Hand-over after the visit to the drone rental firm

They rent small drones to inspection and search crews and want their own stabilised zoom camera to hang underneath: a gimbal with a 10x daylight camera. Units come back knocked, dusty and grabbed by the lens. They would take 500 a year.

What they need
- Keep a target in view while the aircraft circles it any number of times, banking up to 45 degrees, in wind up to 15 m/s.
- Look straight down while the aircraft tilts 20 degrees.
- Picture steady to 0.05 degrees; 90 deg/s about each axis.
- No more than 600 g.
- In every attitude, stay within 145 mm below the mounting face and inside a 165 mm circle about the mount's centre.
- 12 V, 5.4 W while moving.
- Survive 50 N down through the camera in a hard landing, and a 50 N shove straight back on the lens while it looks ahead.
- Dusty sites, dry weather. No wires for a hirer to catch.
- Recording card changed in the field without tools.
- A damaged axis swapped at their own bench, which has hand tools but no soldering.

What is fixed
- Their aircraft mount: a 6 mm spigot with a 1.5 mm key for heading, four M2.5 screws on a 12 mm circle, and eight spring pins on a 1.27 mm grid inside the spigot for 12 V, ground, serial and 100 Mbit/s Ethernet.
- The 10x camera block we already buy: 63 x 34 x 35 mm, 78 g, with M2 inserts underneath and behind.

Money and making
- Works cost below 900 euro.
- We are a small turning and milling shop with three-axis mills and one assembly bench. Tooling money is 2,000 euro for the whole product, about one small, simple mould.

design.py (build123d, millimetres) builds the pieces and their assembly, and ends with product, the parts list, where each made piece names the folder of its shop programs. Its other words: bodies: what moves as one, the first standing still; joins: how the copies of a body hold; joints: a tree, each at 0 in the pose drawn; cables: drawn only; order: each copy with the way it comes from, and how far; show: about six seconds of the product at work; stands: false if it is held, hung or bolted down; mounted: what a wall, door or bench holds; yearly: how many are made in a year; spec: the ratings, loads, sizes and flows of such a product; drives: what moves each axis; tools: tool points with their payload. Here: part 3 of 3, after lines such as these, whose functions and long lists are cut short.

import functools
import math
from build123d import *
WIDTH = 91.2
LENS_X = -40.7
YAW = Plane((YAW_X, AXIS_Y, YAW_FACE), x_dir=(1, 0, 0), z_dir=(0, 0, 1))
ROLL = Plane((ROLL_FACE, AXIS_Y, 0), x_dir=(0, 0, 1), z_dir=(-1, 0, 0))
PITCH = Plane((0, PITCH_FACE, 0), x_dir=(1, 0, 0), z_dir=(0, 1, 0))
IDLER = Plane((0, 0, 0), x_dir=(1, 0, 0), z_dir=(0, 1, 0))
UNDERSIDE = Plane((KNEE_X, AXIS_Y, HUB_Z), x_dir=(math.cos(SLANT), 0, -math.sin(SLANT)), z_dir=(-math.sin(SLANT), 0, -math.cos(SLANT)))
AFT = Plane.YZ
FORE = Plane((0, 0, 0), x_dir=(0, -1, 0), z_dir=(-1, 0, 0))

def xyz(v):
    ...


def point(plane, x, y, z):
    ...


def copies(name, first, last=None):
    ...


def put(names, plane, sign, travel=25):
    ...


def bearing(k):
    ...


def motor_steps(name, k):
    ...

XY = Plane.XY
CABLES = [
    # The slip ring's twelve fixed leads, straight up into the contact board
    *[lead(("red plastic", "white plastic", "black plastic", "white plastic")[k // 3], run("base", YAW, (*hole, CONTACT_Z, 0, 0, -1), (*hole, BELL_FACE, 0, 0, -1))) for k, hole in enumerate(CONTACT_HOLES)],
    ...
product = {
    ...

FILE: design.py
    # Rails: 12 V (9 to 15) from the mount's control box, which is left out, by spring pins on the contact board: about 0.45 A moving, and 1.8 A
    #   with all motors at their limit. The slip ring gives three rings each to 12 V and ground, two to the serial lines and four to Ethernet.
    #   A four-wire lead (12 V, ground, serial up and down; 28 AWG) calls at the yaw, roll and pitch boards, the control board and the tracker board.
    #   At the tracker board it ends in ways 1 to 4 of a five-way plug, which the four-way Ethernet socket there doesn't take.
    #   Each joint board has a 2 A fuse at its shaft's socket; the yaw board's is the inlet's, and a diode blows it on a reversed supply.
    #   3.3 V, 30 mA from a converter on each joint board; 3.3 V, 60 mA from the control board's; 3.3 V, 0.5 A on the tracker board,
    #   and from that 1.2 V, 0.5 A for its processor's core.
    # Motors: each has its DRV8311 (5 A peak) on its own joint board, and three sleeved winding ends soldered through that board.
    # Encoders: an MA600 (10 to 150 mT) on each joint board, beside the shaft's ring magnet, which gives it 26 mT or more all round in free air.
    #   Inertial sensor: an ICM-20602 on the control board, which polls the others in turn.
    # Camera: 12 V, control and a clock with two MIPI lanes on the white flat lead from the tracker board, which records to the microSD card.
    #   Video out: H.264 from its DP83825I on the black Ethernet lead (two twisted pairs), through the idler to the link board and on to the slip ring.
    # There is no brake, fan or stop button: each processor reads its driver's current, limits it, and shuts the motor off on a stall.
    # Each lead is four loose wires of hinge grade, which lie side by side in the pockets and twist 117 degrees at most over 15 mm or more of a shaft.
    "cables": CABLES,

    # The leads come with their plugs on, which pass every bore and window on their way. Each is laid in its channel before the cover, and plugged where a plug is put.
    "order": [
        *motor_steps("pitch", 3),
        {"group": "idler hub", "steps": [{"put": ["Idler hub-1"]}, put(["Dowel-4"], IDLER, -1)]},
        {"group": "control", "steps": [{"put": ["Control board-1"]}, put(copies("Board socket", 7, 8), XY, 1)]},
        {"group": "tracker", "steps": [{"put": ["Tracker board-1"]}, put(["Video processor-1", "Card socket-1"], AFT, 1), put(["Camera socket-1", "Supply socket-1", "Board socket-9"], AFT, -1), put(["Supply plug-1", "Lead plug-9"], AFT, -1)]},
        {"group": "front", "steps": [{"put": ["Front shell-1"]}, put(["Window seal-1"], FORE, 1), put(["Window-1"], FORE, 1), put(["Lens bezel-1"], FORE, 1)]},
        {"group": "link", "steps": [{"put": ["Link board-1"]}, put(copies("Board socket", 10, 11), IDLER, 1)]},
        {"group": "idler", "steps": [{"put": ["Idler housing-1"]}, put(["Stop pin-1"], IDLER, -1), put(["@link"], IDLER, 1), put(["Window sleeve-2"], AFT, 1)]},
        {"group": "pitch side", "steps": [{"put": ["Pitch housing-1"]}, put(["Window sleeve-1"], AFT, 1)]},
        {"group": "yoke", "steps": [{"put": ["Yoke bridge-1"]}, put(copies("Lap dowel", 1, 2), IDLER, -1), put(copies("Lap dowel", 3, 4), IDLER, 1), put(["Lug bush-1"], AFT, 1)]},
        # The shut ball has one lead out of the pitch board's plug, and the end of its video lead hanging from the idler's journal.
        {"group": "ball", "steps": [
            {"put": ["Camera carrier-1"]}, put(["@pitch motor"], IDLER, -1), put(copies("Bell screw", 5, 8), IDLER, 1, 70), put(["Lead plug-5"], PITCH, -1),
            put(["@idler hub"], IDLER, 1), put(copies("Idler hub screw", 1, 4), IDLER, 1),
            put(["Zoom camera-1", "Zoom camera lens-1"], AFT, 1, 70), put(copies("Camera screw", 1, 4), XY, -1),
            put(["@control"], XY, 1), put(copies("Control board screw", 1, 4), XY, 1),
            put(copies("Spacer", 1, 4), AFT, 1), put(["@tracker"], AFT, 1), put(copies("Tracker board screw", 1, 4), AFT, 1), put(["Thermal pad-1"], AFT, 1), put(copies("Lead plug", 7, 8), XY, 1),
            put(["@front"], FORE, 1, 60), put(copies("Carrier screw", 1, 4), AFT, 1, 50), put(["Rear shell-1"], AFT, 1, 60), put(copies("Shell screw", 1, 4), AFT, 1, 50), put(["Card cover-1"], IDLER, 1)]},
        # On the bench the fixed leads are passed straight through the contact board, soldered from above and cut off.
        {"group": "inlet", "steps": [{"put": ["Slip ring-1", "Slip ring rotor-1"]}, put(["Contact spacer-1"], YAW, 1), put(["Contact board-1"], YAW, 1)]},
        *motor_steps("yaw", 1),
        *motor_steps("roll", 2),
        {"put": ["Yaw arm-1"]},
        put(["@yaw motor"], YAW, 1), put(["Lead plug-2"], YAW, -1),
        put(["Lead guard-1"], YAW, -1), *[put([copy], YAW, -1) for copy in (*copies("Lead splice", 1, 2), "Lead plug-1")],  # the yaw motor's leads come through the guard's middle, with their splices made and plugs on
        {"put": ["Arm cover-1"], "path": [[-4, 0, 0], xyz(UNDERSIDE.z_dir * 15)]}, put(copies("Arm cover screw", 1, 2), UNDERSIDE, 1, 12),
        put(["Yaw cover-1"], YAW, -1), put(copies("Yaw motor screw", 1, 4), YAW, -1),
        put(["@roll motor"], ROLL, 1), put(copies("Lead plug", 3, 4), ROLL, -1), put(["Hub cover-1"], ROLL, -1), put(copies("Roll motor screw", 1, 4), ROLL, -1),
        put(["@yoke"], ROLL, 1, 60), put(copies("Bell screw", 1, 4), ROLL, 1, 40), put(["Yoke cover-1"], ROLL, 1, 40), put(copies("Yoke cover screw", 1, 4), ROLL, 1, 40),
        put(["@idler"], IDLER, 1), put(copies("Strap screw", 3, 4), IDLER, 1), put(bearing(7), IDLER, 1),
        {"put": ["@ball"], "path": [[0, -6, 0], [-90, 0, 0]]},
        put(["Lead plug-6"], PITCH, -1),  # its lead is first threaded through the pitch housing's window
        put(["@pitch side"], IDLER, -1), put(copies("Pitch motor screw", 1, 4), IDLER, -1), put(copies("Strap screw", 1, 2), IDLER, -1),
        put(copies("Lead plug", 10, 11), IDLER, 1), put(["Idler cover-1"], IDLER, 1), put(copies("Idler cover screw", 1, 3), IDLER, 1),
    ],
    "show": [
        {"move": {"yaw": 70, "pitch": -25}, "seconds": 1.3},
        {"move": {"yaw": 140, "roll": 45, "pitch": -50}, "seconds": 1.3},
        {"move": {"yaw": 220, "roll": -40, "pitch": -90}, "seconds": 1.5},
        {"move": {"yaw": 310, "roll": 0, "pitch": 10}, "seconds": 1.7},
        {"move": {"yaw": 360, "roll": 0, "pitch": 0}, "seconds": 0.9},
    ],
    "stands": False,
    "mounted": ["Yaw cap-1"],
    # Loads: a hard landing puts 272 N on a roll bearing, and a hand's push 406 N on a yaw bearing; their static rating is 435 N.
    "spec": {"size": [126.1, WIDTH, 122.5], "grams": 492, "volts": 12, "watts": 5.4, "mates": [["Yaw cap-1", "PCD 12"]],
             "loads": [{"on": "Camera carrier-1", "newtons": 50, "way": [0, 0, -1], "at": point(XY, 0, 0, 0)}, {"on": "Front shell-1", "newtons": 50, "way": [1, 0, 0], "at": point(XY, LENS_X, 0, 0)}]},
}
